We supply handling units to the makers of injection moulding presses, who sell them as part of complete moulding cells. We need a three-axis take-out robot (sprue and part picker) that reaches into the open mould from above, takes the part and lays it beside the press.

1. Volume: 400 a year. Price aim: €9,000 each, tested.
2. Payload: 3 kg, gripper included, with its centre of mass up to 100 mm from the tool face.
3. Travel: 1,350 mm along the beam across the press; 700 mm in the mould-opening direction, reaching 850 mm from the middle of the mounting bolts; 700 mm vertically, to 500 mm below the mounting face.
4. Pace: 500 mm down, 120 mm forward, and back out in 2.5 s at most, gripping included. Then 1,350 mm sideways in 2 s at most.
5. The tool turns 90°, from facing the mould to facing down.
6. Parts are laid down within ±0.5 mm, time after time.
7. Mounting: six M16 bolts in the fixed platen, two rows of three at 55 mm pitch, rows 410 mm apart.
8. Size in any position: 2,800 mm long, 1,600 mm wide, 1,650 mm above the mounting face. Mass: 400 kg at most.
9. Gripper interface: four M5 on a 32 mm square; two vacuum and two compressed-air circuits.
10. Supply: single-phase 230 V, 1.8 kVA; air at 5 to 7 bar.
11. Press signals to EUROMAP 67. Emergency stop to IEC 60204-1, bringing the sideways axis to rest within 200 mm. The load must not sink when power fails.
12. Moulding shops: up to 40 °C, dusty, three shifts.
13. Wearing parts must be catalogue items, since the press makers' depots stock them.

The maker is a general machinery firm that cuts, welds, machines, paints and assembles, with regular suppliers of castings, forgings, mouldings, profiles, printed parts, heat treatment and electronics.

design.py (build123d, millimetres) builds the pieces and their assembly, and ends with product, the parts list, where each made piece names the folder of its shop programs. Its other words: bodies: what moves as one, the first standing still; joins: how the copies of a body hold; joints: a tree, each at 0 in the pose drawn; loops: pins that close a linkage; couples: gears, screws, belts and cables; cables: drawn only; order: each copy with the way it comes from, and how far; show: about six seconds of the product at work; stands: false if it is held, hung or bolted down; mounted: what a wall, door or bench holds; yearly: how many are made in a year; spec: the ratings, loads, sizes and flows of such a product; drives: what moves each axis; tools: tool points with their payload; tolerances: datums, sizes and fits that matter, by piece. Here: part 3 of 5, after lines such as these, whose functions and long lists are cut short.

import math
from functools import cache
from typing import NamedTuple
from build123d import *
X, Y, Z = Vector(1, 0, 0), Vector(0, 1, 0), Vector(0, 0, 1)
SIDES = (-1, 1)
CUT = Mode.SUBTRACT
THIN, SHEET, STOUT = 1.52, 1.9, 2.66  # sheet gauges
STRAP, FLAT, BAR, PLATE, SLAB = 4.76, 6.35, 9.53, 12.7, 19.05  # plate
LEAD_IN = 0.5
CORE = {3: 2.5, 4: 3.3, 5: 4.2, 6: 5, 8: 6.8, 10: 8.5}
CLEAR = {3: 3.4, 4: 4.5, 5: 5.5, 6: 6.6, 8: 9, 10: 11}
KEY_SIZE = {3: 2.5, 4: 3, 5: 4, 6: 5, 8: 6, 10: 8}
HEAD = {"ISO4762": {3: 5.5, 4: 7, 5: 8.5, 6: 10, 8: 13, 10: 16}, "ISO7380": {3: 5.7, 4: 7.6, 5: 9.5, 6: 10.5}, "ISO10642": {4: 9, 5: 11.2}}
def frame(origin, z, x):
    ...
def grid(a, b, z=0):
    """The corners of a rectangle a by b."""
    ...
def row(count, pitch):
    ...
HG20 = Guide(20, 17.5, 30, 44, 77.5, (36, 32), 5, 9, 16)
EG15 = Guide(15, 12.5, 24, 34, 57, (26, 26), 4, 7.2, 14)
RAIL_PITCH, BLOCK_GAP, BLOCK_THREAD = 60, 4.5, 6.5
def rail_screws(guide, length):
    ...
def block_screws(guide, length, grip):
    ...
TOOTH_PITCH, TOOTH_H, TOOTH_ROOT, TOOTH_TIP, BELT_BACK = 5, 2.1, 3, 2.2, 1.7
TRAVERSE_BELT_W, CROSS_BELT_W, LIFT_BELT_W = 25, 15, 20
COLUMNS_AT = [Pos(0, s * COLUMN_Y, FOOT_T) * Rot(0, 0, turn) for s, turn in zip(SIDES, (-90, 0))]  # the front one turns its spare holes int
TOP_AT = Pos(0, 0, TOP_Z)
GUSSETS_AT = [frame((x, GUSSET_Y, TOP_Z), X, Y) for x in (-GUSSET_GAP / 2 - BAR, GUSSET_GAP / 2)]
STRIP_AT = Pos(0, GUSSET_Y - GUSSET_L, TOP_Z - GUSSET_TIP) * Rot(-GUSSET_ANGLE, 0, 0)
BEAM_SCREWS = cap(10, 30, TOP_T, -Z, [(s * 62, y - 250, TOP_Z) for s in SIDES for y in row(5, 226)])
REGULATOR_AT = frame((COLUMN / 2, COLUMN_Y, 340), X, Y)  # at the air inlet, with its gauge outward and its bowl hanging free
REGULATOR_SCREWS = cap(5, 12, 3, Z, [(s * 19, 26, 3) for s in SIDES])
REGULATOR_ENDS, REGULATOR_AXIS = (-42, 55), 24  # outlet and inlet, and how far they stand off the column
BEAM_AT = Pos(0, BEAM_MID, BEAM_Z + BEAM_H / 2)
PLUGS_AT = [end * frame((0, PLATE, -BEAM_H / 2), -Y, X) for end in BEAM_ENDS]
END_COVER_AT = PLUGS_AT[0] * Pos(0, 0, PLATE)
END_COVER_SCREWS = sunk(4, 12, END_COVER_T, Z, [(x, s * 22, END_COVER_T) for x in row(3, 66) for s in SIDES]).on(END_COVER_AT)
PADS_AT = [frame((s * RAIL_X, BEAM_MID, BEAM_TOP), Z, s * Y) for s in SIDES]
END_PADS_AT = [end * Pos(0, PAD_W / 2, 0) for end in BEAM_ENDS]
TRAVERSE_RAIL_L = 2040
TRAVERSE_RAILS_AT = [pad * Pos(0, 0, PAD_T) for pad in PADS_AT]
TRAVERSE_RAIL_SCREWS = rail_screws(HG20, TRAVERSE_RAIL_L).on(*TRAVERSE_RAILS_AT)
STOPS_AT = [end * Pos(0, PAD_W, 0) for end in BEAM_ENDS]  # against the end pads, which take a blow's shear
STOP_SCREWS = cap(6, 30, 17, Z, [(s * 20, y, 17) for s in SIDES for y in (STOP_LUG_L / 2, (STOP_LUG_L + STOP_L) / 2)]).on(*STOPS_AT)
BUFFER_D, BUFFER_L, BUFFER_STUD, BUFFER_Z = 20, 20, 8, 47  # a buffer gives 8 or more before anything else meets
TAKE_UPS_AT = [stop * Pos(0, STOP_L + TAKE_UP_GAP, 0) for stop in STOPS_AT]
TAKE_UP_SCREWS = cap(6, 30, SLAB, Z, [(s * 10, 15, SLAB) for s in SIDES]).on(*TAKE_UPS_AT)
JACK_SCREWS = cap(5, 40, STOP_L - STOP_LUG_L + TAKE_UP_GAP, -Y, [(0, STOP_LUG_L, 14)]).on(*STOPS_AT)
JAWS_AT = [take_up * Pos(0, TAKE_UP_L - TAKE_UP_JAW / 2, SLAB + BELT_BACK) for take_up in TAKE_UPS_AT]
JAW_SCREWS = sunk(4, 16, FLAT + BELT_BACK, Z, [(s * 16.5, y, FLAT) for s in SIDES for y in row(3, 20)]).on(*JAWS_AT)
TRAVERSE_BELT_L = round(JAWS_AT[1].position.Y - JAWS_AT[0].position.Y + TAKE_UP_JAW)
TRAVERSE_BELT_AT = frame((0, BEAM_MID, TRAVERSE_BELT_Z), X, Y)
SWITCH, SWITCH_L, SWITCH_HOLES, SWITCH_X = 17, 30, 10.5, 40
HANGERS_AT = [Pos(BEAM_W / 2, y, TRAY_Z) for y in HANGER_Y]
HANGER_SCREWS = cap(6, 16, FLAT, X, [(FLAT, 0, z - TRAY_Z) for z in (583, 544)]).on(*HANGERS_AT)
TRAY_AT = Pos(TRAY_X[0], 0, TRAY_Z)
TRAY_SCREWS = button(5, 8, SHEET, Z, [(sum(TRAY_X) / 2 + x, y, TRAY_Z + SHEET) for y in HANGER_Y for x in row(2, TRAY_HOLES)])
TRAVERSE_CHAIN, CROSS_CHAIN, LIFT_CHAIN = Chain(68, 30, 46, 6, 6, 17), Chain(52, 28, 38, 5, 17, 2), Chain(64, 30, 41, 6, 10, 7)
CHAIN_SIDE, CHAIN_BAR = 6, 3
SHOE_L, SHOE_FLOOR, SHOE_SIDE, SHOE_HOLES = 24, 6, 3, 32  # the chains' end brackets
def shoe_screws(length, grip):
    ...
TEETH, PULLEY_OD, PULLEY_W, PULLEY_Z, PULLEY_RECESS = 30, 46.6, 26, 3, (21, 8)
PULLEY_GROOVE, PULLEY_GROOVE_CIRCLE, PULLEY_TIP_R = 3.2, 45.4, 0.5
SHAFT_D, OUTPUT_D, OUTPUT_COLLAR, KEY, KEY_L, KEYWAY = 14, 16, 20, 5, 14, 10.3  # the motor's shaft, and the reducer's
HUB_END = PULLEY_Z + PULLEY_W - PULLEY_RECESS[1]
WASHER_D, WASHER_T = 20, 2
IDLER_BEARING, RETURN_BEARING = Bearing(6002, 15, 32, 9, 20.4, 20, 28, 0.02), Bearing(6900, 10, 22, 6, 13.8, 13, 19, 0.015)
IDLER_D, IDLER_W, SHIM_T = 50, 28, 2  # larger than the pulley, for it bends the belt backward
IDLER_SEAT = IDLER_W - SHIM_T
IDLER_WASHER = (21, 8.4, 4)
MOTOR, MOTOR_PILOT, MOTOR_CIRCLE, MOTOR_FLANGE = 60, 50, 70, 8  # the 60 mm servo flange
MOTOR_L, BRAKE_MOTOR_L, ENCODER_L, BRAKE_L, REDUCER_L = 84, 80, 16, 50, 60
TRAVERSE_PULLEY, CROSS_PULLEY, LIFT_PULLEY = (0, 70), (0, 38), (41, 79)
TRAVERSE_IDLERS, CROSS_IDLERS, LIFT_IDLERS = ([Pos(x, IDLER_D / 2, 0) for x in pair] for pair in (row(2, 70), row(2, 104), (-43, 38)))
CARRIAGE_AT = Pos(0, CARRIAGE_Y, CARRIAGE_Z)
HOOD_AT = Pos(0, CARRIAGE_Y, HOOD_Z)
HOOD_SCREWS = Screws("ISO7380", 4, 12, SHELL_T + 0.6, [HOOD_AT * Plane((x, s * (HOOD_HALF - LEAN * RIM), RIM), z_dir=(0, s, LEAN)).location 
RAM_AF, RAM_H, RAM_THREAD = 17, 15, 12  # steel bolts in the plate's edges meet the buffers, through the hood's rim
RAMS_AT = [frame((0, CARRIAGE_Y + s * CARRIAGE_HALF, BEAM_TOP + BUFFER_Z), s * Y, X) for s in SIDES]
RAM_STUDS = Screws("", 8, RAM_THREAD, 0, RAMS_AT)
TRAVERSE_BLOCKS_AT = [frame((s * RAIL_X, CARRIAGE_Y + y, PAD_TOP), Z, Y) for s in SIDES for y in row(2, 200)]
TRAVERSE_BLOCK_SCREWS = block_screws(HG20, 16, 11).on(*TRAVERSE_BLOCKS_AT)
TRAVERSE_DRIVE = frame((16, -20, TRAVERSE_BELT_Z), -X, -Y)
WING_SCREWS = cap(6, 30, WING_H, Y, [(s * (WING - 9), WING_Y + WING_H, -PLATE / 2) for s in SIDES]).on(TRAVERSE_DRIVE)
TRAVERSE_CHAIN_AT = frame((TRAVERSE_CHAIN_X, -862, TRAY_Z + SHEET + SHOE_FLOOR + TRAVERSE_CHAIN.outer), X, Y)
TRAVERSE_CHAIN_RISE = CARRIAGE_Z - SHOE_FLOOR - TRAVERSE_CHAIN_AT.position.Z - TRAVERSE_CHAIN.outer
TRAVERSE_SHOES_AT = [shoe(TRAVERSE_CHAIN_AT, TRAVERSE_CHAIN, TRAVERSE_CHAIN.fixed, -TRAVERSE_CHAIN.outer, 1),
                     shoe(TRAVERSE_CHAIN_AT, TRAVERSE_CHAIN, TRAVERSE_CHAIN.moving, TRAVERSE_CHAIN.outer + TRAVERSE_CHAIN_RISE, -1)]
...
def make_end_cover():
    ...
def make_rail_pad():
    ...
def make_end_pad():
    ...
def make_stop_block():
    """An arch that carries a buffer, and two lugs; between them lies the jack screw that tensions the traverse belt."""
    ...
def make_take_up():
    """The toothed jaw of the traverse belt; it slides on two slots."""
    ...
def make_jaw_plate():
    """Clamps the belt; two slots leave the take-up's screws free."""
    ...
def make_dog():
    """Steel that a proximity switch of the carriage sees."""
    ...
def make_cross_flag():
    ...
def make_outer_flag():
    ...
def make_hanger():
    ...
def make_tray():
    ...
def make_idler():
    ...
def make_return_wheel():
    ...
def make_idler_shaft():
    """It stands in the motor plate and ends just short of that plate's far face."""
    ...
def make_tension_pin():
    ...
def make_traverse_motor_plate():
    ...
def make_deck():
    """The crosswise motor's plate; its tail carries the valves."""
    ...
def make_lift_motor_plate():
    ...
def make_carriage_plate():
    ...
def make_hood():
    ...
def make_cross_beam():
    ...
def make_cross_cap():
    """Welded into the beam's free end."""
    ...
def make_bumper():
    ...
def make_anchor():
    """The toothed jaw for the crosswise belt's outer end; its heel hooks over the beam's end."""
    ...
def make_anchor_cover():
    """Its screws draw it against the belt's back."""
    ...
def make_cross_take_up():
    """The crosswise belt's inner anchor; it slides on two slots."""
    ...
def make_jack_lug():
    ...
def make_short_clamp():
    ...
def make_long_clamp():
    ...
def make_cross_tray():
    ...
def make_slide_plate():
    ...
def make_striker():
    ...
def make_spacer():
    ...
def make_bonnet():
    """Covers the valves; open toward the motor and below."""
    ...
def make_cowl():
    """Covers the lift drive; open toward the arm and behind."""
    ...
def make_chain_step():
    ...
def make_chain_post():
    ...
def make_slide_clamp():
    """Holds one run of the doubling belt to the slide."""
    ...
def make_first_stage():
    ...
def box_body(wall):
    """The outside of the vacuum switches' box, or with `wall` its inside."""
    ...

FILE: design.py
def make_switch_box():
    """A rounded case that the stage closes from behind."""
    with BuildPart() as box:
        add(box_body(0))
        add(box_body(BOX_WALL), mode=CUT)
        rounds(BOX_BOSS, (1 - BOX_W, -1), seen(BOX_SCREWS, BOX_AT))
        with Locations(*[BOX_AT.inverse() * gauge for gauge in GAUGES_AT]):
            Box(GAUGE_WINDOW, GAUGE_WINDOW, 2 * BOX_WALL + 1, mode=CUT)
        block((-BOX_W, BOX_W / 2 - BOX_WALL - 0.5), [y - BOX_AT.position.Y for y in TUBE_GAP[0]], (0, 2 * BOX_WALL), CUT)
        block((-BOX_W, 0), [y - BOX_AT.position.Y for y in TUBE_GAP[0]], (0, TUBE_GAP[1] - BOX_AT.position.Z), CUT)
        clearance_holes(BOX_SCREWS, BOX_AT)
    return box.part


def make_manifold():
    """Where the tool's four air lines plug in."""
    with BuildPart() as manifold:
        block(both(MANIFOLD_L), both(MANIFOLD_W), (0, MANIFOLD_H))
        clearance_holes(MANIFOLD_SCREWS, MANIFOLD_AT)
        rounds(5, (0, -MANIFOLD_W), [MANIFOLD_AT.inverse() * port for port in FITTINGS_AT[:len(PORT_X)]], CUT)
    return manifold.part


# ================================================================ wrist
def flange_blank():
    with BuildPart() as blank:
        with BuildSketch():
            RectangleRounded(FLANGE, FLANGE, 3)
        extrude(amount=FLANGE_T)
    return blank.part


def make_arm_foot():
    with BuildPart() as foot:
        add(flange_blank())
        clearance_holes(ARM_FOOT_SCREWS, ARM_FOOT_AT, counterbore=FLANGE_T)
        tapped_holes(FLANGE_SCREWS, ARM_FOOT_AT, through=FLANGE_T)
    return foot.part


def make_wrist_flange():
    with BuildPart() as flange:
        add(flange_blank())
        clearance_holes(TIE_SCREWS, FLANGE_AT, counterbore=FLANGE_T)
        clearance_holes(FLANGE_SCREWS, FLANGE_AT)
    return flange.part


def make_cheek():
    """A bar that the cylinder's screws go into, and a slim leg down to the pivot."""
    right, under = PIVOT_OFFSET + CYLINDER / 2, PIVOT_DROP - CHEEK_BAR
    with BuildPart() as cheek:
        extrude(outline((-CHEEK_R, -CHEEK_R, CHEEK_R - 0.5), (CHEEK_R, -CHEEK_R, CHEEK_R - 0.5), (CHEEK_R, under, 5), (right, under), (right, PIVOT_DROP),
                        (-CHEEK_BACK, PIVOT_DROP), (-CHEEK_BACK, 13, 6), (-CHEEK_R, 4, 9)), BAR / 2, both=True)
        for s in SIDES:
            press_seats(BUSH_D, (-s * BAR / 2, s * BAR / 2))
        tapped_holes(TIE_SCREWS, CHEEKS_AT[0])
        tapped_holes(WRIST_STOPS, through=CHEEK_BACK + CHEEK_R)
    return cheek.part


def make_flap():
    """A foot for the tool plate, and a forked crank that straddles the yoke."""
    half, along = FLAP_BASE / 2, CRANK_UP.normalized() * FLAP_EYE
    tip = [(*tuple(CRANK_UP + along + s * Z.cross(along))[:2], FLAP_EYE - 0.5) for s in SIDES]
    with BuildPart() as flap:
        extrude(outline((-half, -FLAP_REACH), (half, -FLAP_REACH), (half, 5, 8), *tip, (-half, -3, 3)), FLAP_W / 2, both=True)
        block((-FLAP_BASE, FLAP_BASE), (FLAP_SLOT[1], CRANK + FLAP_EYE), both(FLAP_SLOT[0]), CUT)
        press_seats(PIVOT_D, both(FLAP_W))
        press_seats(PIN_D, both(FLAP_W), [CRANK_UP])
        tapped_holes(TOOL_SCREWS, FLAP_AT, through=FLAP_REACH + FLAP_SLOT[1])
    return flap.part


def yoke_blank():
    (back, _, mouth), half = YOKE_X, YOKE_SLOT / 2 + YOKE_JAW
    with BuildPart() as blank:
        extrude(outline((back, -half, 5), (mouth, -half, 2), (mouth, half, 2), (YOKE_NECK / 2, YOKE_TOP), (-YOKE_NECK / 2, YOKE_TOP), (back, half, 3)), BAR / 2, both=True)
    return blank.part


def yoke_slot():
    """It runs out past the mouth."""
    root, end, half = YOKE_X[1], YOKE_X[2] + YOKE_JAW, YOKE_SLOT / 2
    return outline(*[(x, y, YOKE_ROOT_R) for x, y in ((root, -half), (end, -half), (end, half), (root, half))])


def make_yoke():
    with BuildPart() as yoke:
        add(yoke_blank())
        extrude(yoke_slot(), BAR, both=True, mode=CUT)
        rounds(ROD_STUD[0], (0, YOKE_TOP), [frame((0, 0, 0), Y, X)], CUT)
    return yoke.part


def make_yoke_block():
    with BuildPart() as slider:
        Box(*YOKE_BLOCK)
        Hole((PIN_D + PIN_PLAY) / 2)
    return slider.part


def make_tool_plate():
    with BuildPart() as plate:
        with BuildSketch():
            RectangleRounded(TOOL_L, TOOL_W, 3)
        extrude(amount=TOOL_T)
        rounds(5, (0, TOOL_T), grid(*TOOL_HOLES), CUT)
        clearance_holes(TOOL_SCREWS, TOOL_AT)
    return plate.part


# ================================================================ cabinet
def make_cabinet_shell():
    """Floor, front wall and roof in one sheet."""
    corners = [(CABINET_D, FRAME_H), (CABINET_D, CABINET_H, CABINET_R - SHEET), (0, CABINET_H), (0, 0), (CABINET_D - SHEET, 0)]
    with BuildPart() as shell:
        extrude(Plane.YZ * folded(corners, SHEET), INSIDE, both=True)
        for fasteners in (CABINET_SCREWS, BOND_SCREWS):
            clearance_holes(fasteners, CABINET_AT)
        rounds(SOCKET_D + 0.3, (0, -SHEET), [CABINET_AT.inverse() * place for place in SOCKETS_AT], CUT)
        rounds(4, (0, SHEET), [CABINET_AT.inverse() * EARTH_STUDS_AT[1]], CUT)
        rounds(GLAND_D + 0.5, (0, -SHEET), [CABINET_AT.inverse() * gland for gland in GLANDS_AT], CUT)
        rounds(STANDOFF_D[5], (-PANEL_T - PANEL_OFF, -PANEL_T), seen(PANEL_SCREWS, CABINET_AT), CUT)
        rounds(GLAND_D + 0.5, (0, -SHEET), [CABINET_AT.inverse() * ROOF_BOX_AT * Pos(*ROOF_HOLE)], CUT)
        rounds(CLEAR[8], (0, SHEET), [HINGE], CUT)
        rounds(CLINCH_D, (0, -SHEET), [CABINET_AT.inverse() * nut for nut in ROOF_NUTS_AT], CUT)
    return shell.part


def make_side_panel():
    with BuildPart() as panel:
        extrude(outline((0, 0, 2 * SHEET), (CABINET_D, 0), (CABINET_D, CABINET_H, CABINET_R), (0, CABINET_H, 2 * SHEET)), SHEET)
        rounds(GRILLE_WINDOW, (0, SHEET), [GRILLE_YZ], CUT)
        for fasteners in (FAN_SCREWS, EARTH_SCREWS.on(EARTH_BARS_AT[1])):
            clearance_holes(fasteners, SIDE_PANELS_AT[1])
    return panel.part


def make_door_frame():
    with BuildPart() as door_frame:
        block(both(2 * INSIDE), (0, FRAME_H), (0, SHEET))
        block(both(OPENING_W), OPENING_Z, (0, SHEET), CUT)
    return door_frame.part


def make_door():
    low, high = DOOR_Z
    with BuildPart() as door:
        extrude(Plane.YZ * folded([(-DOOR_LIP, low), (0, low), (0, high), (-DOOR_LIP, high)], SHEET), OPENING_W / 2 - DOOR_GAP, both=True)
        rounds(CLEAR[6], DOOR_Z, [(HINGE[0], HINGE[1] - CABINET_D)], CUT)
        rounds(LOCK_BOSS + 0.5, (0, -SHEET), [DOOR_AT.inverse() * LOCK_AT], CUT)
        rounds(4, (0, SHEET), [DOOR_AT.inverse() * EARTH_STUDS_AT[0]], CUT)
        clearance_holes(LOCK_SCREWS.on(LOCK_AT), DOOR_AT)
    return door.part


def make_door_stop():
    low, step, top = DOOR_STOP_Z
    with BuildPart() as stop:
        extrude(outline((0, low), (0, top), (-KEEPER_W, top), (-KEEPER_W, step, 3), (-DOOR_STOP_W, step, 3), (-DOOR_STOP_W, low, 3)), SHEET)
    return stop.part


def make_hinge_lug():
    """The pin stands in the tap drill's hole, on a set screw."""
    with BuildPart() as lug:
        block((-INSIDE - HINGE[0], 10), both(LUG_W), (0, PLATE))
        rounds(CORE[8], (0, PLATE), mode=CUT)
        rounds(8, (0, 8), mode=CUT)
    return lug.part


def make_hinge_pin():
    with BuildPart() as pin:
        rounds(HINGE_PIN, (0, HINGE_PIN_L))
    return pin.part


def make_doubler():
    with BuildPart() as doubler:
        with BuildSketch():
            RectangleRounded(220, 130, 6)  # spreads the cabinet's weight
        extrude(amount=FLAT)
        for fasteners in (CABINET_SCREWS, BOND_SCREWS):
            clearance_holes(fasteners, DOUBLER_AT)
    return doubler.part


def make_panel():
    with BuildPart() as panel:
        with BuildSketch():
            RectangleRounded(PANEL_W, PANEL_H, 4)
        extrude(amount=-PANEL_T)
        clearance_holes(PANEL_SCREWS, PANEL_AT)
        rounds(STANDOFF_D[3], (-BOARD_T - BOARD_OFF, 0), seen(BOARD_SCREWS, PANEL_AT), CUT)
        for fasteners in (UNIT_SCREWS, DIN_SCREWS.on(DIN_AT)):
            tapped_holes(fasteners, PANEL_AT, through=PANEL_T)
    return panel.part


UNIT_SCREWS = AMPLIFIER.screws._replace(seats=[*AMPLIFIER.screws.on(*AMPLIFIERS_AT).seats, *CONTROLLER.screws.on(CONTROLLER_AT).seats,
                                               *SUPPLY.screws.on(SUPPLY_AT).seats, *FILTER.screws.on(FILTER_AT).seats])


def roof_box_corners():
    w, h, c = ROOF_BOX_W / 2, ROOF_BOX_H, ROOF_BOX_CHAMFER
    return [(w, 0), (w, h - c), (w - c, h), (c - w, h), (-w, h - c), (-w, 0)]


def make_roof_lid():
    with BuildPart() as lid:
        extrude(Plane.XZ * folded(roof_box_corners(), THIN), ROOF_BOX_D / 2, both=True)
        clearance_holes(LID_SCREWS, ROOF_BOX_AT)
        rounds(4, (0, THIN), [ROOF_BOX_AT.inverse() * EARTH_STUDS_AT[3]], CUT)
    return lid.part


def make_roof_base():
    """The floor and the two slotted ends of the resistors' box; four tabs take the lid's screws."""
    half, side, lap = ROOF_BOX_D / 2, THIN + 0.3, 2 * SHEET + THIN
    with BuildPart() as base:
        extrude(Plane.YZ * folded([(-half, ROOF_BOX_H - side), (-half, 0), (half, 0), (half, ROOF_BOX_H - side)], SHEET), ROOF_BOX_W / 2 - side, both=True)
        for slope in ROOF_SLOPES:
            with Locations(slope):
                block(both(2 * ROOF_BOX_D), both(4 * ROOF_BOX_CHAMFER), (-lap, 30), CUT)
            for s in SIDES:
                tab = [(s * half, -lap - 1), (s * half, -THIN), (s * (half - ROOF_TAB), -THIN)][::s]
                extrude(slope * (Plane.XZ * folded(tab, SHEET)), ROOF_TAB_W / 2, both=True)
        for turn in (0, 180):
            extrude(Rot(0, 0, turn) * (Plane.XZ * slanted_slots(ROOF_SLOTS, ROOF_SLOT_PITCH, ROOF_SLOT_W, ROOF_SLOT_FROM, ROOF_SLOT_RUN)), half, mode=CUT)
        rounds(GLAND_D + 0.5, (0, SHEET), [ROOF_HOLE], CUT)
        rounds(4, (0, SHEET), [ROOF_BOX_AT.inverse() * EARTH_STUDS_AT[2]], CUT)
        clearance_holes(RESISTOR_SCREWS.on(*RESISTORS_AT), ROOF_BOX_AT)
        rounds(CLINCH_D, (0, -SHEET), [ROOF_BOX_AT.inverse() * nut for nut in LID_NUTS_AT], CUT)
    return base.part


def make_relay_board():
    """The press interface for the cycle: six relays out, six optocouplers in. No stop or guard signal crosses it."""
    with BuildPart() as board:
        with BuildSketch():
            Rectangle(BOARD_L, BOARD_W)
            with GridLocations(*BOARD_HOLES, 2, 2):
                Circle(1.6, mode=CUT)
        extrude(amount=BOARD_T)
    return board.part


# ================================================================ bought pieces
@cache
def make_screw(standard, d, length):
    head = HEAD[standard][d]
    with BuildPart() as screw:
        if standard == "ISO4762":
            top, shape = d, [(head / 2, 0), (head / 2, 0.9 * d), (0.45 * head, d)]
        elif standard == "ISO7380":
            top, shape = 0.55 * d, [(head / 2, 0), (head / 2, 0.08 * d), (0.45 * head, 0.22 * d), (0.42 * d, 0.55 * d)]
        else:
            top, shape = 0, [(head / 2 - 0.02, 0)]
        neck = (d - head) / 2 if standard == "ISO10642" else 0
        revolve(Plane.XZ * outline((0, -length), (0.4 * d, -length), (d / 2, 0.1 * d - length), (d / 2, neck), *shape, (0, top)), Axis.Z)
        with BuildSketch(Plane.XY.offset(top)):
            RegularPolygon(KEY_SIZE[d] / (2 if standard == "ISO4762" else 2.5), 6, major_radius=False)
        extrude(amount=-0.4 * d, mode=CUT)
    return screw.part


def fitted(fasteners):
    return [seat * make_screw(*fasteners[:3]) for seat in fasteners.seats]


def copies_at(places, piece):
    return [place * piece for place in places]


def make_ring(d, bore, length):
    with BuildPart() as ring:
        rounds(d, (0, length))
        rounds(bore, (0, length), mode=CUT)
    return ring.part


def make_inner_ring(bearing):
    return make_ring(bearing.ring, bearing.bore, bearing.w)


def make_outer_ring(bearing):
    return make_ring(bearing.d, bearing.ring + 0.6, bearing.w)


def make_spacer_ring(bearing, length):
    return make_ring(bearing.spacer, bearing.bore + 0.1, length)


def make_bush(d, bore, length, flange=None):
    """A plain bearing with a lead-in; a flange lies below z = 0."""
    with BuildPart() as bush:
        rounds(d, (0, length - (flange[1] if flange else 0)))
        chamfer(bush.edges().sort_by(Axis.Z)[-1], 0.3)
        if flange:
            rounds(flange[0], (-flange[1], 0))
        rounds(bore, both(2 * length), mode=CUT)
    return bush.part


def make_dowel(d, length):
    with BuildPart() as dowel:
        rounds(d, (0, length))
        chamfer(dowel.edges().filter_by(GeomType.CIRCLE), d / 10)
    return dowel.part


def make_nut(d, across, t):
    with BuildPart() as nut:
        with BuildSketch():
            RegularPolygon(across / 2, 6, major_radius=False)
            Circle(d / 2, mode=CUT)
        extrude(amount=t)
    return nut.part


def make_clinch_nut():
    with BuildPart() as nut:
        rounds(7.9, (0, 2))
        rounds(CLINCH_D, (-CLINCH_SHANK, 0))
        rounds(4, (-CLINCH_SHANK, 2), mode=CUT)
    return nut.part


def make_stud():
    with BuildPart() as stud:
        rounds(4, (0, EARTH_STUD_L))
        chamfer(stud.edges().sort_by(Axis.Z)[-1], 0.45)
    return stud.part


def make_riser():
    with BuildPart() as riser:
        with BuildSketch():
            RegularPolygon(RISER_AF / 2, 6, major_radius=False)
        extrude(amount=RISER_L)
        rounds(BUFFER_STUDS.d, (-BUFFER_STUD, 0))
        rounds(BUFFER_STUDS.d, (RISER_L - BUFFER_STUD - 2, RISER_L), mode=CUT)
    return riser.part


def make_ram():
    with BuildPart() as bolt:
        with BuildSketch():
            RegularPolygon(RAM_AF / 2, 6, major_radius=False)
        extrude(amount=RAM_H)
        rounds(RAM_STUDS.d, (-RAM_THREAD, 0))
    return bolt.part


def make_stop_bolt():
    """A hexagon head with a pad of polyurethane."""
    with BuildPart() as bolt:
        with BuildSketch():
            RegularPolygon(4, 6, major_radius=False)
        extrude(amount=3.5)
        rounds(7.5, (3.5, WRIST_STOP_HEAD))
        fillet(bolt.edges().sort_by(Axis.Z)[-1], 0.8)
        rounds(WRIST_STOPS.d, (-WRIST_STOPS.length, 0))
    return bolt.part


def make_tie():
    t, width = TIE_BAND
    with BuildPart() as tie:
        extrude(tube_section(TIE_W + 2 * t, TIE_H + 2 * t, t, 1.5 * t), width / 2, both=True)
        block(both(6), (-TIE_H / 2 - 5, -TIE_H / 2), both(7))
    return tie.part


def make_gasket():
    with BuildPart() as gasket:
        block((1 - DOOR_STOP_W, 1 - DOOR_STOP_W + GASKET_W), (DOOR_STOP_Z[0] + 3, DOOR_STOP_Z[1] - 3), (-GASKET_T, 0))
    return gasket.part


def make_grommet():
    with BuildPart() as grommet:
        for by, z in ((0, -CROSS_WALL), (4 * GROMMET_T, GROMMET_T)):
            with BuildSketch():
                SlotOverall(*[size + by for size in WINDOW])
                SlotOverall(*[size - 2 * GROMMET_T for size in WINDOW], mode=CUT)
            extrude(amount=z)
    return grommet.part

def make_set_screw(d, length):
    with BuildPart() as screw:
        rounds(d, (-length, 0))
        with BuildSketch():
            RegularPolygon(d / 4, 6, major_radius=False)
        extrude(amount=-0.39 * length, mode=CUT)
    return screw.part


def rail_section(guide, play=0):
    w, h = guide.rail_w / 2 + play, guide.rail_h + play
    half = [(w, 0), (w, 0.25 * h), (w - 2, 0.4 * h), (w - 2, 0.55 * h), (w, 0.7 * h), (w, h - 1), (w - 1, h)]
    return Plane.YZ * outline(*half, *[(-y, z) for y, z in half[::-1]])


def make_rail(guide, length):
    with BuildPart() as rail:
        extrude(rail_section(guide), length / 2, both=True)
        clearance_holes(rail_screws(guide, length), counterbore=guide.rail_h)
    return rail.part


def make_block(guide):
    with BuildPart() as carriage:
        block(both(0.68 * guide.block_l), both(guide.block_w), (BLOCK_GAP, guide.height))
        block(both(guide.block_l), both(guide.block_w - 1), (BLOCK_GAP, guide.height - 1))  # end caps with their wipers
        extrude(rail_section(guide, 0.04), guide.block_l, both=True, mode=CUT)
        sockets(block_screws(guide, 0, 0), BLOCK_THREAD)
    return carriage.part


def belt_teeth(length):
    """The toothed edge of a straight belt whose back lies on y = 0."""
    return [(x + s * w / 2, -BELT_BACK - h) for x in row(round(length / TOOTH_PITCH), TOOTH_PITCH)
            for s, w, h in ((-1, TOOTH_ROOT, 0), (-1, TOOTH_TIP, TOOTH_H), (1, TOOTH_TIP, TOOTH_H), (1, TOOTH_ROOT, 0))]


def make_belt(length, width):
    with BuildPart() as belt:
        extrude(outline((-length / 2, -BELT_BACK), *belt_teeth(length), (length / 2, -BELT_BACK), (length / 2, 0), (-length / 2, 0)), width / 2, both=True)
    return belt.part


def make_belt_loop(pulley, idlers, width, middle):
    """The part of the open belt that the idlers lift over the pulley; it travels with the drive. Without teeth"""
    centre, faces = Vector(pulley), []
    for depth in (0, BELT_BACK):
        small, large = IDLER_D / 2 + depth, PULLEY_OD / 2 + BELT_BACK - depth
        edges, crests = [], []
        for s, place in zip(SIDES, idlers):
            hub, foot = place.position, place.position - Y * small
            way = (centre - hub).normalized().rotate(Axis.Z, s * math.degrees(math.acos((small + large) / (centre - hub).length)))
            edges += [Edge.make_tangent_arc(foot, -s * X, hub + way * small), Edge.make_line(hub + way * small, centre - way * large), Edge.make_line(foot, foot - Y * (3 - depth))]
            crests.append(centre - way * large)
        edges += [Edge.make_three_point_arc(crests[0], centre + Y * large, crests[1]), Edge.make_line(*[(p.position.X, -3) for p in idlers])]
        faces.append(Face(Wire(edges)))
    with BuildPart() as loop:
        extrude(Pos(0, 0, middle) * faces[0], width / 2, both=True)
        extrude(Pos(0, 0, middle) * faces[1], width, both=True, mode=CUT)
        split(bisect_by=Plane((0, 0.3, 0), z_dir=Y))
    return loop.part


def make_doubling_belt():
    """An open length with its back on the return wheels; its ends meet under the slide's clamp."""
    span = RETURN_Z[1] - RETURN_Z[0]
    with BuildPart() as belt:
        with BuildSketch():
            SlotCenterToCenter(span, RETURN_D + 2 * BELT_BACK)
            SlotCenterToCenter(span, RETURN_D, mode=CUT)
        extrude(amount=LIFT_BELT_W / 2, both=True)
    return belt.part


def chain_pivots(chain, rise=0):
    """From the fixed end round the bend to the moving end."""
    turn = 180 / chain.bend
    bend = [Vector(0, -chain.pitch / 2 / math.sin(math.radians(turn / 2))).rotate(Axis.Z, -turn * (k + 0.5)) for k in range(chain.bend)]
    return [*[Vector(chain.end(k), -chain.radius) for k in range(chain.fixed, 0, -1)], *bend,
            *[Vector(chain.end(k), chain.radius + rise * min((k - 1) / max(chain.moving - 2, 1), 1)) for k in range(1, chain.moving + 1)]]


def make_chain(chain, rise=0):
    pivots, h, half = chain_pivots(chain, rise), chain.height / 2, chain.width / 2
    ways = [(b - a).normalized() for a, b in zip(pivots, pivots[1:])]
    mitres = [Z.cross(a + b) * h / (1 + a.dot(b)) for a, b in zip([ways[0], *ways], [*ways, ways[-1]])]
    links = [frame((a + b) / 2, Z, way) for a, b, way in zip(pivots, pivots[1:], ways)]
    band = outline(*[tuple(p + m)[:2] for p, m in zip(pivots, mitres)], *[tuple(p - m)[:2] for p, m in zip(pivots[::-1], mitres[::-1])])
    with BuildPart() as whole:
        for z in (-half, half - CHAIN_SIDE):
            extrude(Pos(0, 0, z) * band, CHAIN_SIDE)
        with Locations(*links), GridLocations(1, 2 * h - CHAIN_BAR, 1, 2):
            Box(0.42 * chain.pitch, CHAIN_BAR, chain.width - 1)
        with Locations(*[link * Pos(0, 0, s * half) for link in links for s in SIDES]):  # the seam and the pivot of each link
            with Locations((0.1 * chain.pitch, 0)):
                Box(1.2, chain.height + 1, 3, mode=CUT)
            with Locations((-0.3 * chain.pitch, 0)):
                Cylinder(3.5, 2, mode=CUT)
    return whole.part


def make_shoe(chain):
    """A chain's end bracket, with a brass insert for each screw."""
    with BuildPart() as bracket:
        block(both(SHOE_L), both(chain.width + 2 * SHOE_SIDE), (-SHOE_FLOOR, chain.height))
        block(both(SHOE_L), both(chain.width + 0.1), (0, chain.height), CUT)
        sockets(shoe_screws(0, 0), SHOE_FLOOR)
    return bracket.part


def motor_section(d=MOTOR):
    """A servo's body, with room at the corners for its screws."""
    with BuildSketch() as section:
        Rectangle(d, d)
        with GridLocations(d, d, 2, 2):
            RectangleRounded(23, 23, 5, mode=CUT)
    return section.sketch


def make_motor(length):
    with BuildPart() as motor:
        with BuildSketch():
            RectangleRounded(MOTOR, MOTOR, 4)
        extrude(amount=-MOTOR_FLANGE)
        extrude(motor_section(), -length)
        rounds(MOTOR_PILOT, (0, 3))
        chamfer(motor.edges().sort_by(Axis.Z)[-1], LEAD_IN)
        rounds(SHAFT_D + 0.1, (-length + 4, 3), mode=CUT)
        clearance_holes(MOTOR_SCREWS)
        block(both(16), (MOTOR / 2, MOTOR / 2 + 11), (-length + 2, -length + 20))  # the power socket
    return motor.part


def make_motor_cap(start, length):
    """The encoder's cover, and the brake where there is one."""
    with BuildPart() as end:
        extrude(Plane.XY.offset(-start) * motor_section(), -length)
        chamfer(end.edges().group_by(Axis.Z)[0], 1.5)
        block(both(14), (MOTOR / 2, MOTOR / 2 + 10), (-start - length + 2, -start - length + 14))  # the encoder's socket
    return end.part


def make_motor_shaft(length):
    with BuildPart() as shaft:
        rounds(SHAFT_D, (-length + 4, 30))
        chamfer(shaft.edges().sort_by(Axis.Z)[-1], LEAD_IN)
    return shaft.part


def make_reducer():
    with BuildPart() as reducer:
        for z, t in ((0, 12), (22 - REDUCER_L, 22)):
            with BuildSketch(Plane.XY.offset(z)):
                RectangleRounded(MOTOR, MOTOR, 4)
            extrude(amount=-t)
        rounds(MOTOR - 1, (-REDUCER_L, 0))
        rounds(MOTOR_PILOT - 0.02, (0, 3))
        chamfer(reducer.edges().sort_by(Axis.Z)[-1], 1)
        rounds(OUTPUT_COLLAR + 0.1, (-26, 3), mode=CUT)
        rounds(HUB_D + 0.1, (-REDUCER_L, -26), mode=CUT)
        rounds(8, (0, MOTOR), HUB_SCREWS.seats, CUT)
        rounds(MOTOR_PILOT + 0.02, (-REDUCER_L, 3.5 - REDUCER_L), mode=CUT)
        sockets(REDUCER_SCREWS, 11)
        sockets(MOTOR_SCREWS.on(Pos(0, 0, -REDUCER_L)), 11)
    return reducer.part


def make_pulley():
    """A stock HTD 5M pulley of 30 teeth, finish-bored, with its keyway."""
    with BuildPart() as pulley:
        with BuildSketch() as teeth:
            Circle(PULLEY_OD / 2)
            with PolarLocations(PULLEY_GROOVE_CIRCLE / 2, TEETH):
                Circle(PULLEY_GROOVE / 2, mode=CUT)
            fillet(teeth.vertices(), PULLEY_TIP_R)
        extrude(amount=PULLEY_W)
        rounds(OUTPUT_D, (0, PULLEY_W), mode=CUT)
        rounds(PULLEY_RECESS[0], (PULLEY_W - PULLEY_RECESS[1], PULLEY_W), mode=CUT)
        chamfer(pulley.edges().group_by(Axis.Z)[0].sort_by(SortBy.LENGTH)[-1], LEAD_IN)
        block((0, KEYWAY), both(KEY), (0, PULLEY_W), CUT)
    return pulley.part


def make_reducer_input():
    with BuildPart() as hub:
        rounds(HUB_D, (4 - REDUCER_L, -26))
        rounds(SHAFT_D, (-REDUCER_L, 31 - REDUCER_L), mode=CUT)
        block((0, HUB_D), both(1.5), (-REDUCER_L, 4 + HUB_SLIT - REDUCER_L), CUT)
        clearance_holes(HUB_SCREWS, counterbore=HUB_D)
        sockets(HUB_SCREWS, 10)
    return hub.part


def make_reducer_output():
    """In the pulley's frame."""
    with BuildPart() as shaft:
        rounds(OUTPUT_COLLAR, (-PLATE - 25.5, PULLEY_Z))
        rounds(OUTPUT_D, (PULLEY_Z, HUB_END - 1))
        chamfer(shaft.edges().sort_by(Axis.Z)[-1], LEAD_IN)
        extrude(key_section(), KEY, mode=CUT)
        sockets(PULLEY_SCREWS, 12)
    return shaft.part


def key_section():
    with BuildSketch(Plane.YZ.offset(OUTPUT_D / 2 - 3)) as section:
        with Locations((0, PULLEY_Z + 1.5 + KEY_L / 2)):
            SlotOverall(KEY_L, KEY, rotation=90)
    return section.sketch


def make_key():
    with BuildPart() as key:
        extrude(key_section(), KEY)
    return key.part


def make_buffer():
    with BuildPart() as buffer:
        rounds(BUFFER_D, (0, BUFFER_L))
        fillet(buffer.edges().sort_by(Axis.Z)[-1], 3)
        with Locations((0, 0, 0.4 * BUFFER_L)):
            Torus(BUFFER_D / 2 + 0.5, 2, mode=CUT)
        rounds(BUFFER_STUDS.d, (-BUFFER_STUD, 0))
    return buffer.part


def make_switch():
    with BuildPart() as switch:
        block(both(SWITCH), (SWITCH_NOSE - SWITCH_L, SWITCH_NOSE), (0, SWITCH))
        fillet(switch.edges().filter_by(Axis.Y), 1.5)
        clearance_holes(SWITCH_SCREWS)
    return switch.part


def make_regulator():
    """From the inlet on: a dump valve, the filter regulator and a pressure switch."""
    upright, (outlet, inlet) = frame((0, 0, REGULATOR_AXIS), Y, X), REGULATOR_ENDS
    with BuildPart() as regulator:
        block(both(50), (0, 34), (0, 3))
        block(both(40), both(33), (0, 42))
        rounds(26, (0, 45), [upright])  # knob
        rounds(32, (-68, 0), [upright])  # bowl
        rounds(8, (-80, -68), [upright])  # drain
        rounds(28, (42, 52))  # gauge
        block((20, inlet), both(33), (6, 42))
        rounds(22, (0, 32), [Pos(38, 0) * upright])
        block((outlet, -20), both(26), (9, 39))
        clearance_holes(REGULATOR_SCREWS)
    return regulator.part


def make_valves():
    with BuildPart() as island:
        block(both(84), both(44), (0, 12))
        with GridLocations(12.5, 1, 5, 1):
            block(both(11), both(40), (12, 48))
            rounds(9, (48, 56), [(0, -10), (0, 4)])
        rounds(9, (12, 24), VALVE_PORTS)
        clearance_holes(VALVE_SCREWS)
    return island.part


def make_ejector():
    with BuildPart() as ejector:
        block(both(36), both(16), (0, 4))
        block(both(18), both(16), (4, 40))
        rounds(10, (40, 54))
        clearance_holes(EJECTOR_SCREWS)
    return ejector.part


def make_gauge():
    """A vacuum switch with its display; it is shut in between the box and the stage."""
    with BuildPart() as gauge:
        block(both(GAUGE), both(GAUGE), (BOX_WALL - BOX_D, 0))
        block(both(GAUGE_WINDOW - 0.4), both(GAUGE_WINDOW - 0.4), (0, BOX_WALL + 1))
        block(both(21), (-4, 10), (BOX_WALL + 0.5, BOX_WALL + 1), CUT)
        rounds(4, (BOX_WALL, BOX_WALL + 2), [(x, -9) for x in row(3, 8)])
    return gauge.part


def make_duct():
    with BuildPart() as duct:
        block(both(DUCT_Z[1] - DUCT_Z[0]), both(DUCT_W), (0, DUCT_H))
        block(both(DUCT_Z[1] - DUCT_Z[0]), both(DUCT_W - 3), (1.5, DUCT_H - 1.5), CUT)
        clearance_holes(DUCT_SCREWS, counterbore=DUCT_H)
    return duct.part


def make_terminal():
    with BuildPart() as terminal:
        block(both(54), both(18), (0, 4))
        block(both(38), both(18), (4, TERMINAL_H))
        rounds(2.6, (TERMINAL_H - 3, TERMINAL_H), [(x, 0) for x in row(TERMINAL_WAYS, 3.5)], CUT)
        clearance_holes(TERMINAL_SCREWS)
    return terminal.part


def make_fitting():
    with BuildPart() as fitting:
        rounds(5, (-FITTING_THREAD, 0))
        rounds(FITTING_D, (0, FITTING_L))
        rounds(PORT_D - 0.5, (-FITTING_THREAD, FITTING_L), mode=CUT)
        rounds(4, (4, FITTING_L), mode=CUT)
    return fitting.part


def make_throttle():
    """A flow restrictor with a check valve: the tube's port, the pilot's port, and opposite that the hand vent."""
    with BuildPart() as throttle:
        rounds(PORT_THREAD[0], (-PORT_THREAD[2], 0))
        rounds(15, (0, 32))
        rounds(7, (32, 40))
        rounds(9, (0, 17), [frame((0, 0, z), X, Y) for z in (8, PILOT_PORT)])
        rounds(5, (0, 11), [frame((0, 0, PILOT_PORT), -X, Y)])
    return throttle.part


def make_cylinder():
    with BuildPart() as cylinder:
        with BuildSketch():
            RectangleRounded(CYLINDER, CYLINDER, 5)
        extrude(amount=CYLINDER_L)
        rounds(ROD_D + 0.06, (0, CYLINDER_L - CYLINDER_END), mode=CUT)
        clearance_holes(TIE_SCREWS, CYLINDER_AT)
        rounds(PORT_THREAD[0], (0, -PORT_THREAD[2] - 2), [CYLINDER_AT.inverse() * port for port in THROTTLES_AT], CUT)
        for y, z in CYLINDER_SWITCHES:
            floor, across = CYLINDER / 2 - SWITCH_GROOVE[1], [y + v for v in both(SWITCH_GROOVE[0])]
            for s in SIDES:
                block((s * floor, s * CYLINDER), across, (0, CYLINDER_L), CUT)
            block((floor, CYLINDER / 2 + 4), across, (z - 10, z + 10))
    return cylinder.part


def make_rod():
    with BuildPart() as rod:
        rounds(ROD_D, (0, ROD_L))
        for s in SIDES:  # spanner flats
            block((s * (ROD_D / 2 - 1), s * ROD_D), both(ROD_D), (0, ROD_OUT - 2), CUT)
        rounds(ROD_STUD[0], (0, ROD_THREAD), mode=CUT)
    return rod.part


def make_grille():
    with BuildPart() as grille:
        with BuildSketch():
            RectangleRounded(GRILLE, GRILLE, 4)
        extrude(amount=GRILLE_T)
        with GridLocations(1, 7, 1, 13):
            block(both(GRILLE - 12), both(3.5), (GRILLE_T - 1.4, GRILLE_T), CUT)
        with GridLocations(1, 7, 1, 9):
            block(both(62), both(3.5), (0, GRILLE_T), CUT)
        sockets(GRILLE_SCREWS.on(GRILLES_AT[0].inverse()), GRILLE_THREAD)
    return grille.part


def make_fan():
    with BuildPart() as fan:
        block(both(FAN), both(FAN), (-SHEET - FAN_T, -SHEET))
        rounds(GRILLE_WINDOW, (-SHEET - FAN_T, -SHEET), mode=CUT)
        rounds(32, (-SHEET - FAN_T, -SHEET - 1))
        with PolarLocations(27, 7), Locations(Pos(0, 0, -SHEET - FAN_T / 2) * Rot(40, 0, 0)):
            Box(24, 18, 1.5)
        clearance_holes(FAN_SCREWS, GRILLES_AT[1])
    return fan.part


def make_earth_bar():
    with BuildPart() as bar:
        block(both(44), both(14), (0, 8))
        sockets(EARTH_SCREWS, 8)
        rounds(7, (8, 11), [(x, 0) for x in row(2, 12)])
    return bar.part


def make_gland():
    with BuildPart() as gland:
        with BuildSketch():
            RegularPolygon(GLAND_AF / 2, 6, major_radius=False)
        extrude(amount=5)
        rounds(GLAND_AF + 1, (7, 26))
        fillet(gland.edges().sort_by(Axis.Z)[-1], 6)
        rounds(GLAND_D, (-9, 7))
        rounds(11, (-9, 26), mode=CUT)
    return gland.part


def make_socket():
    with BuildPart() as panel_socket:
        with BuildSketch():
            RegularPolygon(SOCKET_AF / 2, 6, major_radius=False)
        extrude(amount=4)
        rounds(14, (4, 14))
        rounds(SOCKET_D, (-8, 0))
        rounds(11, (6, 14), mode=CUT)
        block(both(2), (4, 6), (6, 13))  # the key
    return panel_socket.part


def make_lock():
    with BuildPart() as lock:
        block(both(LOCK_W), (12 - LOCK_L, 12), (0, LOCK_T))
        fillet(lock.edges().filter_by(Axis.Z), 3)
        block(both(18), (-HANDLE_L, -40), (2, LOCK_T), CUT)
        rounds(14, (LOCK_T, LOCK_T + 4), [(0, -108)])  # the key's cylinder
        block(both(1.6), (-112, -104), (LOCK_T + 1, LOCK_T + 4), CUT)
        rounds(LOCK_BOSS, (-SHEET, 0))
        rounds(12.1, (-SHEET, LOCK_T), mode=CUT)
        sockets(LOCK_SCREWS, 5)
    return lock.part


def make_handle():
    with BuildPart() as handle:
        rounds(12, (LATCH_Z, LOCK_T))
        block(both(SPINDLE), both(SPINDLE), (LATCH_Z - STOUT + 0.2, LATCH_Z))
        rounds(20, (LOCK_T, LOCK_T + 12))
        with Locations(Pos(0, 0, LOCK_T + 7) * Rot(-HANDLE_LIFT, 0, 0)):
            block(both(18), (-HANDLE_L, 0), both(7))
        rounds(4, (LATCH_Z - STOUT, 5), mode=CUT)
    return handle.part


def make_latch():
    with BuildPart() as latch:
        half = [(9, LATCH_Z - STOUT), (9, LATCH_Z - LATCH_RAMP[1]), (9 - LATCH_RAMP[0], LATCH_Z)]  # a ramp on each edge
        extrude(Plane.YZ.offset(9) * outline(*half, *[(-y, z) for y, z in half[::-1]]), LATCH_L + 9, dir=-X)
        block(both(SPINDLE + 0.04), both(SPINDLE + 0.04), (LATCH_Z - STOUT, LATCH_Z), CUT)
    return latch.part


def make_resistor():
    with BuildPart() as resistor:
        block(both(165), both(40), (0, 2))
        block(both(135), both(40), (0, 20))
        with GridLocations(1, 8, 1, 4):
            block(both(135), both(3), (17, 20), CUT)
        clearance_holes(RESISTOR_SCREWS._replace(grip=2))
    return resistor.part


def make_unit(unit, plugs):
    """A unit with its lugs, and a row of keyed sockets on its face."""
    with BuildPart() as case:
        block(both(unit.w), both(unit.h), (0, unit.d))
        block(both(16), both(unit.h + 22), (0, 2))
        with GridLocations(1, unit.h / plugs, 1, plugs):
            block(both(unit.w / 3), both(0.7 * unit.h / plugs), (unit.d, unit.d + 8))
            block(both(unit.w / 3 - 3), both(0.7 * unit.h / plugs - 3), (unit.d + 2, unit.d + 8), CUT)
        clearance_holes(unit.screws)
    return case.part


def make_din_rail():
    half = [(12.5, 1), (12.5, DIN_H), (DIN_W / 2, DIN_H), (DIN_W / 2, DIN_H - 1), (13.5, DIN_H - 1), (13.5, 0)]
    with BuildPart() as rail:
        extrude(Plane.YZ * outline(*half, *[(-y, z) for y, z in half[::-1]]), DIN_L / 2, both=True)
        clearance_holes(DIN_SCREWS)
    return rail.part


def make_din_unit(unit):
    with BuildPart() as case:
        block(both(unit.w), both(unit.h), (4, 0.7 * unit.d))
        block(both(unit.w), both(min(45, unit.h / 2)), (4, unit.d))
        block(both(unit.w), both(DIN_W), (DIN_H - 1, DIN_H), CUT)
        block(both(unit.w), both(DIN_W - 1.2), (4, DIN_H), CUT)
        with GridLocations(11, unit.h - 12, max(round(unit.w / 12), 1), 2):
            rounds(min(6, unit.w - 2), (0.7 * unit.d - 4, 0.7 * unit.d), mode=CUT)
    return case.part


def pendant_plan(by):
    return outline(*inset([*PENDANT_PLAN, *[(x, -y, r) for x, y, r in PENDANT_PLAN[::-1]]], by))


def pendant_body(proud):
    with BuildPart() as body:
        loft([Pos(0, 0, z) * pendant_plan(by - proud) for z, by in PENDANT_LEVELS], ruled=True)
    return body.part


def make_pendant():
    """Two bevelled shells with a bumper at each corner, a hand strap over a hollow in one end, and an eye to hang it by."""
    (proud, xs, y), (seam_z, seam_w), (bevel, depth) = PENDANT_BUMPERS, PENDANT_SEAM, SCREEN_BEVEL
    with BuildPart() as pendant:
        add(pendant_body(proud))
        block(xs, both(2 * PENDANT_W), (0, PENDANT_H), CUT)
        block(both(2 * PENDANT_W), both(2 * y), (0, PENDANT_H), CUT)
        add(pendant_body(0))
        extrude(Pos(0, 0, seam_z) * (pendant_plan(-2 * proud) - pendant_plan(seam_w)), seam_w, mode=CUT)
        middle, radii, band, zs = PENDANT_STRAP
        with BuildSketch():
            with Locations((middle[0], middle[1] - radii[1])):
                Ellipse(radii[0] - band, 22)
        extrude(amount=PENDANT_H, mode=CUT)
        with BuildSketch(Plane.XY.offset(zs[0])):
            with Locations(middle):
                Ellipse(*radii)
                Ellipse(*[r - band for r in radii], mode=CUT)
        extrude(amount=zs[1] - zs[0])
        middle, size, band, zs = PENDANT_HOOK
        with BuildSketch(Plane.XY.offset(zs[0])):
            with Locations(middle):
                SlotOverall(*size)
                SlotOverall(*[v - 2 * band for v in size], mode=CUT)
        extrude(amount=zs[1] - zs[0])
        for z, by in ((PENDANT_H - depth, SCREEN_ROOM), (PENDANT_H, bevel)):
            with BuildSketch(Plane.XY.offset(z)):
                with Locations(SCREEN_XY):
                    Rectangle(*[v + 2 * by for v in SCREEN])
        loft(mode=CUT)
        rounds(29, (PENDANT_H - 8, PENDANT_H), [WHEEL_XY], CUT)
        rounds(23, (PENDANT_H - 8, PENDANT_H + 2), [WHEEL_XY])
        rounds(18, (PENDANT_H, PENDANT_H + 5), [STOP_BUTTON_XY])
        with Locations(frame((PENDANT_W / 2 - 6, *PENDANT_PLUG), X, Y)):  # the cord's ribbed sleeve
            Cone(10, 5, 40, align=(Align.CENTER, Align.CENTER, Align.MIN))
            for k in range(4):
                rounds(21 - 2 * k, (10 + 8 * k, 14 + 8 * k))
    return pendant.part


def make_pendant_key():
    with BuildPart() as key:
        with BuildSketch():
            RectangleRounded(*PENDANT_KEY[:2], 3)
        extrude(amount=PENDANT_KEY[2])
    return key.part


def make_screen():
    with BuildPart() as screen:
        block(both(SCREEN[0]), both(SCREEN[1]), (0, 2))
    return screen.part


def make_knob(d, h, r):
    with BuildPart() as knob:
        rounds(d, (0, h))
        fillet(knob.edges().sort_by(Axis.Z)[-1], r)
    return knob.part


# ================================================================ assembly
LOOP_MIDDLES = (TRAVERSE_DRIVE.position.X, DECK_Z - CROSS_BELT_Z, LIFT_DRIVE.position.Y - FIRST_Y)
PANEL_STANDOFFS_AT = [seat * Pos(0, 0, -PANEL_T - PANEL_OFF) for seat in PANEL_SCREWS.seats]
BOARD_STANDOFFS_AT = [seat * Pos(0, 0, -BOARD_T - BOARD_OFF) for seat in BOARD_SCREWS.seats]
ALL_SWITCH_SCREWS = SWITCH_SCREWS.on(*SWITCHES_AT, *ZONE_SWITCHES_AT)
SCREW_SETS = {
    "Beam screw": BEAM_SCREWS, "End cover screw": END_COVER_SCREWS, "Traverse rail screw": TRAVERSE_RAIL_SCREWS, "Stop block screw": STOP_SCREWS,
    "Take-up screw": TAKE_UP_SCREWS, "Jack screw": JACK_SCREWS, "Jaw screw": JAW_SCREWS, "Dog screw": DOG_SCREWS, "Hanger screw": HANGER_SCREWS,
    "Tray screw": TRAY_SCREWS, "Tray chain screw": TRAY_SHOE_SCREWS, "Traverse block screw": TRAVERSE_BLOCK_SCREWS, "Motor plate screw": WING_SCREWS,
    "Carriage chain screw": CARRIAGE_SHOE_SCREWS, "Regulator screw": REGULATOR_SCREWS.on(REGULATOR_AT), "Hood screw": HOOD_SCREWS, "Switch screw": ALL_SWITCH_SCREWS,
    "Reducer screw": REDUCER_SCREWS.on(*REDUCERS_AT), "Motor screw": MOTOR_SCREWS.on(*MOTORS_AT), "Hub screw": HUB_SCREWS.on(*REDUCERS_AT),
    "Pulley screw": PULLEY_SCREWS.on(*PULLEY_AXES), "Idler screw": IDLER_SCREWS.on(*IDLERS_AT), "Root screw": ROOT_SCREWS, "Cross rail screw": CROSS_RAIL_SCREWS,
    "Buffer block screw": BUMPER_SCREWS, "Anchor screw": ANCHOR_SCREWS, "Cross jack screw": CROSS_JACK_SCREWS, "Short clamp screw": SHORT_CLAMP_SCREWS,
    "Cross tray screw": CROSS_TRAY_SCREWS, "Cross chain screw": CROSS_SHOE_SCREWS, "Cross block screw": CROSS_BLOCK_SCREWS, "Striker screw": STRIKER_SCREWS,
    "Deck screw": DECK_SCREWS, "Valve screw": VALVE_SCREWS.on(VALVES_AT), "Ejector screw": EJECTOR_SCREWS.on(*EJECTORS_AT), "Valve cover screw": BONNET_SCREWS,
    "Step screw": STEP_SCREWS, "Step chain screw": STEP_SHOE_SCREWS, "Spacer screw": SPACER_SCREWS, "Lift cover screw": COWL_SCREWS, "Post screw": POST_SCREWS,
    "Post chain screw": POST_SHOE_SCREWS, "Slide clamp screw": SLIDE_CLAMP_SCREWS, "Long clamp screw": LONG_CLAMP_SCREWS, "First block screw": FIRST_BLOCK_SCREWS,

    "First rail screw": FIRST_RAIL_SCREWS, "End plate screw": END_SCREWS, "Tension screw": TENSION_SCREWS, "Finger screw": FINGER_SCREWS, "Grip screw": GRIP_SCREWS,
    "Grip cover screw": GRIP_COVER_SCREWS, "Arm flag screw": ARM_FLAG_SCREWS, "Second block screw": SECOND_BLOCK_SCREWS, "Second rail screw": SECOND_RAIL_SCREWS,
    "Stage clamp screw": STAGE_CLAMP_SCREWS, "Plate chain screw": WING_SHOE_SCREWS, "Box screw": BOX_SCREWS, "Duct screw": DUCT_SCREWS.on(DUCT_AT),
    "Terminal screw": TERMINAL_SCREWS.on(*TERMINALS_AT), "Manifold screw": MANIFOLD_SCREWS, "Arm foot screw": ARM_FOOT_SCREWS, "Flange screw": FLANGE_SCREWS,
    "Tie screw": TIE_SCREWS, "Tool plate screw": TOOL_SCREWS, "Cabinet screw": CABINET_SCREWS, "Grille screw": GRILLE_SCREWS,
    "Fan screw": FAN_SCREWS, "Earth screw": EARTH_SCREWS.on(EARTH_BARS_AT[1]), "Lock screw": LOCK_SCREWS.on(LOCK_AT), "Cam screw": LATCH_SCREWS.on(LOCK_AT),
    "Resistor screw": RESISTOR_SCREWS.on(*RESISTORS_AT), "Lid screw": LID_SCREWS, "Panel screw": PANEL_SCREWS, "Unit screw": UNIT_SCREWS,
    "Mounting rail screw": DIN_SCREWS.on(DIN_AT), "Board screw": BOARD_SCREWS, "End anchor screw": END_ANCHOR_SCREWS, "Cross flag screw": CROSS_FLAG_SCREWS,
    "Outer flag screw": OUTER_FLAG_SCREWS, "Chain plate screw": WING_PLATE_SCREWS, "Bond screw": BOND_SCREWS, "Anchor cover screw": ANCHOR_COVER_SCREWS,
}

if __name__ == "__main__":
    assembly = Compound(children=[
        make_foot(),  # Foot-1
        *copies_at(COLUMNS_AT, make_column()),  # Column
        TOP_AT * make_top_plate(),  # Top plate-1
        *copies_at(GUSSETS_AT, make_gusset()),  # Gusset
        STRIP_AT * make_gusset_strip(),  # Gusset strip-1
        BEAM_AT * make_beam(),  # Beam-1
        *copies_at(PLUGS_AT, make_beam_plug()),  # Beam plug
        END_COVER_AT * make_end_cover(),  # End cover-1
        *copies_at(PADS_AT, make_rail_pad()),  # Rail pad
        *copies_at(END_PADS_AT, make_end_pad()),  # End pad
        *copies_at(TRAVERSE_RAILS_AT, make_rail(HG20, TRAVERSE_RAIL_L)),  # Traverse rail
        *copies_at(TRAVERSE_BLOCKS_AT, make_block(HG20)),  # Traverse block
        *copies_at(STOPS_AT, make_stop_block()),  # Stop block
        *copies_at(TAKE_UPS_AT, make_take_up()),  # Take-up
        *copies_at(JAWS_AT, make_jaw_plate()),  # Jaw plate
        TRAVERSE_BELT_AT * make_belt(TRAVERSE_BELT_L, TRAVERSE_BELT_W),  # Traverse belt-1
        TRAVERSE_DRIVE * make_belt_loop(TRAVERSE_PULLEY, TRAVERSE_IDLERS, TRAVERSE_BELT_W, LOOP_MIDDLES[0]),  # Traverse belt loop-1
        *copies_at(DOGS_AT, make_dog()),  # Limit dog
        CROSS_FLAG_AT * make_cross_flag(),  # Cross flag-1
        OUTER_FLAG_AT * make_outer_flag(),  # Outer flag-1
        *copies_at(RAMS_AT, make_ram()),  # Carriage striker
        *copies_at(TIES_AT, make_tie()),  # Cable tie
        RISER_AT * make_riser(),  # Buffer riser-1
        *copies_at(BUFFERS_AT, make_buffer()),  # Buffer
        *copies_at(HANGERS_AT, make_hanger()),  # Hanger
        TRAY_AT * make_tray(),  # Tray-1
        TRAVERSE_CHAIN_AT * make_chain(TRAVERSE_CHAIN, TRAVERSE_CHAIN_RISE),  # Traverse chain-1
        *copies_at(TRAVERSE_SHOES_AT, make_shoe(TRAVERSE_CHAIN)),  # Traverse chain end
        CARRIAGE_AT * make_carriage_plate(),  # Carriage plate-1
        TRAVERSE_DRIVE * make_traverse_motor_plate(),  # Traverse motor plate-1
        *copies_at(MOTORS_AT[:2], make_motor(MOTOR_L)),  # Motor
        *copies_at(MOTORS_AT[:2], make_motor_cap(MOTOR_L, ENCODER_L)),  # Encoder
        *copies_at(MOTORS_AT[:2], make_motor_shaft(MOTOR_L)),  # Motor shaft
        MOTORS_AT[2] * make_motor(BRAKE_MOTOR_L),  # Lift motor-1
        MOTORS_AT[2] * make_motor_cap(BRAKE_MOTOR_L, BRAKE_L),  # Brake and encoder-1
        MOTORS_AT[2] * make_motor_shaft(BRAKE_MOTOR_L),  # Lift motor shaft-1
        *copies_at(REDUCERS_AT[:2], make_reducer()),  # Reducer
        *copies_at(REDUCERS_AT[:2], make_reducer_input()),  # Reducer input
        *copies_at(PULLEY_AXES[:2], make_reducer_output()),  # Reducer output
        REDUCERS_AT[2] * make_reducer(),  # Lift reducer-1
        REDUCERS_AT[2] * make_reducer_input(),  # Lift reducer input-1
        PULLEY_AXES[2] * make_reducer_output(),  # Lift reducer output-1
        *copies_at(PULLEY_AXES, make_key()),  # Key
        *copies_at([axis * Pos(0, 0, PULLEY_Z) for axis in PULLEY_AXES], make_pulley()),  # Pulley
        *copies_at([axis * Pos(0, 0, HUB_END) for axis in PULLEY_AXES], make_ring(WASHER_D, 5.3, WASHER_T)),  # End washer
        *copies_at(IDLERS_AT, make_idler()),  # Idler
        *copies_at(IDLERS_AT, make_idler_shaft()),  # Idler shaft
        *copies_at(IDLER_BEARINGS_AT, make_inner_ring(IDLER_BEARING)),  # Idler inner ring
        *copies_at(IDLER_BEARINGS_AT, make_outer_ring(IDLER_BEARING)),  # Idler outer ring
        *copies_at(IDLERS_AT, make_spacer_ring(IDLER_BEARING, SHIM_T)),  # Idler shim
        *copies_at([at * Pos(0, 0, IDLER_BEARING.w) for at in IDLER_BEARINGS_AT[::2]], make_spacer_ring(IDLER_BEARING, IDLER_SEAT - 2 * IDLER_BEARING.w)),  # Idler sleeve
        *copies_at([at * Pos(0, 0, -PLATE - IDLER_WASHER[2]) for at in IDLERS_AT], make_ring(*IDLER_WASHER)),  # Idler washer
        *copies_at(RETURN_BEARINGS_AT, make_inner_ring(RETURN_BEARING)),  # Inner ring
        *copies_at(RETURN_BEARINGS_AT, make_outer_ring(RETURN_BEARING)),  # Outer ring
        *copies_at(RETURN_SHIMS_AT, make_spacer_ring(RETURN_BEARING, SHIM_T)),  # Shim
        *copies_at([at * Pos(0, 0, RETURN_BEARING.w) for at in RETURN_BEARINGS_AT[::2]], make_spacer_ring(RETURN_BEARING, RETURN_W - 2 * RETURN_BEARING.w)),  # Return sleeve
        REGULATOR_AT * make_regulator(),  # Filter regulator-1
        HOOD_AT * make_hood(),  # Hood-1
        *copies_at(SWITCHES_AT, make_switch()),  # Limit switch
        *copies_at(ZONE_SWITCHES_AT, make_switch()),  # Zone switch
        CROSS_AT * make_cross_beam(),  # Cross beam-1
        CROSS_CAP_AT * make_cross_cap(),  # Cross cap-1
        *copies_at(CROSS_RAILS_AT, make_rail(EG15, CROSS_RAIL_L)),  # Cross rail
        *copies_at(CROSS_BLOCKS_AT, make_block(EG15)),  # Cross block
        *copies_at(BUMPERS_AT, make_bumper()),  # Buffer block
        END_ANCHOR_AT * make_anchor(),  # Belt anchor-1
        ANCHOR_COVER_AT * make_anchor_cover(),  # Anchor cover-1
        CROSS_TAKE_UP_AT * make_cross_take_up(),  # Cross take-up-1
        JACK_LUG_AT * make_jack_lug(),  # Jack lug-1
        *copies_at(DOWELS_AT, make_dowel(DOWEL_D, DOWEL_L)),  # Root dowel
        GROMMET_AT * make_grommet(),  # Grommet-1
        SHORT_CLAMP_AT * make_short_clamp(),  # Short clamp-1
        CROSS_BELT_AT * make_belt(CROSS_BELT_X[1] - CROSS_BELT_X[0], CROSS_BELT_W),  # Cross belt-1
        CROSS_DRIVE * make_belt_loop(CROSS_PULLEY, CROSS_IDLERS, CROSS_BELT_W, LOOP_MIDDLES[1]),  # Cross belt loop-1
        CROSS_TRAY_AT * make_cross_tray(),  # Cross tray-1
        CROSS_CHAIN_AT * make_chain(CROSS_CHAIN),  # Cross chain-1
        *copies_at(CROSS_SHOES_AT, make_shoe(CROSS_CHAIN)),  # Cross chain end
        SLIDE_AT * make_slide_plate(),  # Slide plate-1
        STRIKER_AT * make_striker(),  # Striker-1
        CROSS_DRIVE * make_deck(),  # Cross motor plate-1
        VALVES_AT * make_valves(),  # Valve island-1
        *copies_at(EJECTORS_AT, make_ejector()),  # Ejector
        BONNET_AT * make_bonnet(),  # Valve cover-1
        STEP_AT * make_chain_step(),  # Chain step-1
        *copies_at(SPACERS_AT, make_spacer()),  # Spacer
        *copies_at(SPACER_PINS_AT, make_dowel(SPACER_PIN, SPACER_PIN_L)),  # Spacer pin
        LIFT_DRIVE * make_lift_motor_plate(),  # Lift motor plate-1
        LIFT_DRIVE * make_cowl(),  # Lift cover-1
        POST_AT * make_chain_post(),  # Chain post-1
        LIFT_CHAIN_AT * make_chain(LIFT_CHAIN),  # Lift chain-1
        *copies_at(LIFT_SHOES_AT, make_shoe(LIFT_CHAIN)),  # Lift chain end
        SLIDE_CLAMP_AT * make_slide_clamp(),  # Slide clamp-1
        *copies_at(LONG_CLAMPS_AT, make_long_clamp()),  # Long clamp
        FIRST_AT * make_first_stage(),  # First stage-1
        FIRST_RAIL_AT * make_rail(EG15, FIRST_RAIL_L),  # First rail-1
        *copies_at(FIRST_BLOCKS_AT, make_block(EG15)),  # First block
        *copies_at(RETURNS_AT, make_return_wheel()),  # Return wheel
        RETURNS_AT[0] * Pos(0, 0, -FIRST / 2) * make_dowel(RETURN_BEARING.bore, FIRST),  # Return pin-1
        RETURNS_AT[1] * make_tension_pin(),  # Tension pin-1
        frame((ARM_X, FIRST_Y, sum(RETURN_Z) / 2), Y, Z) * make_doubling_belt(),  # Doubling belt-1
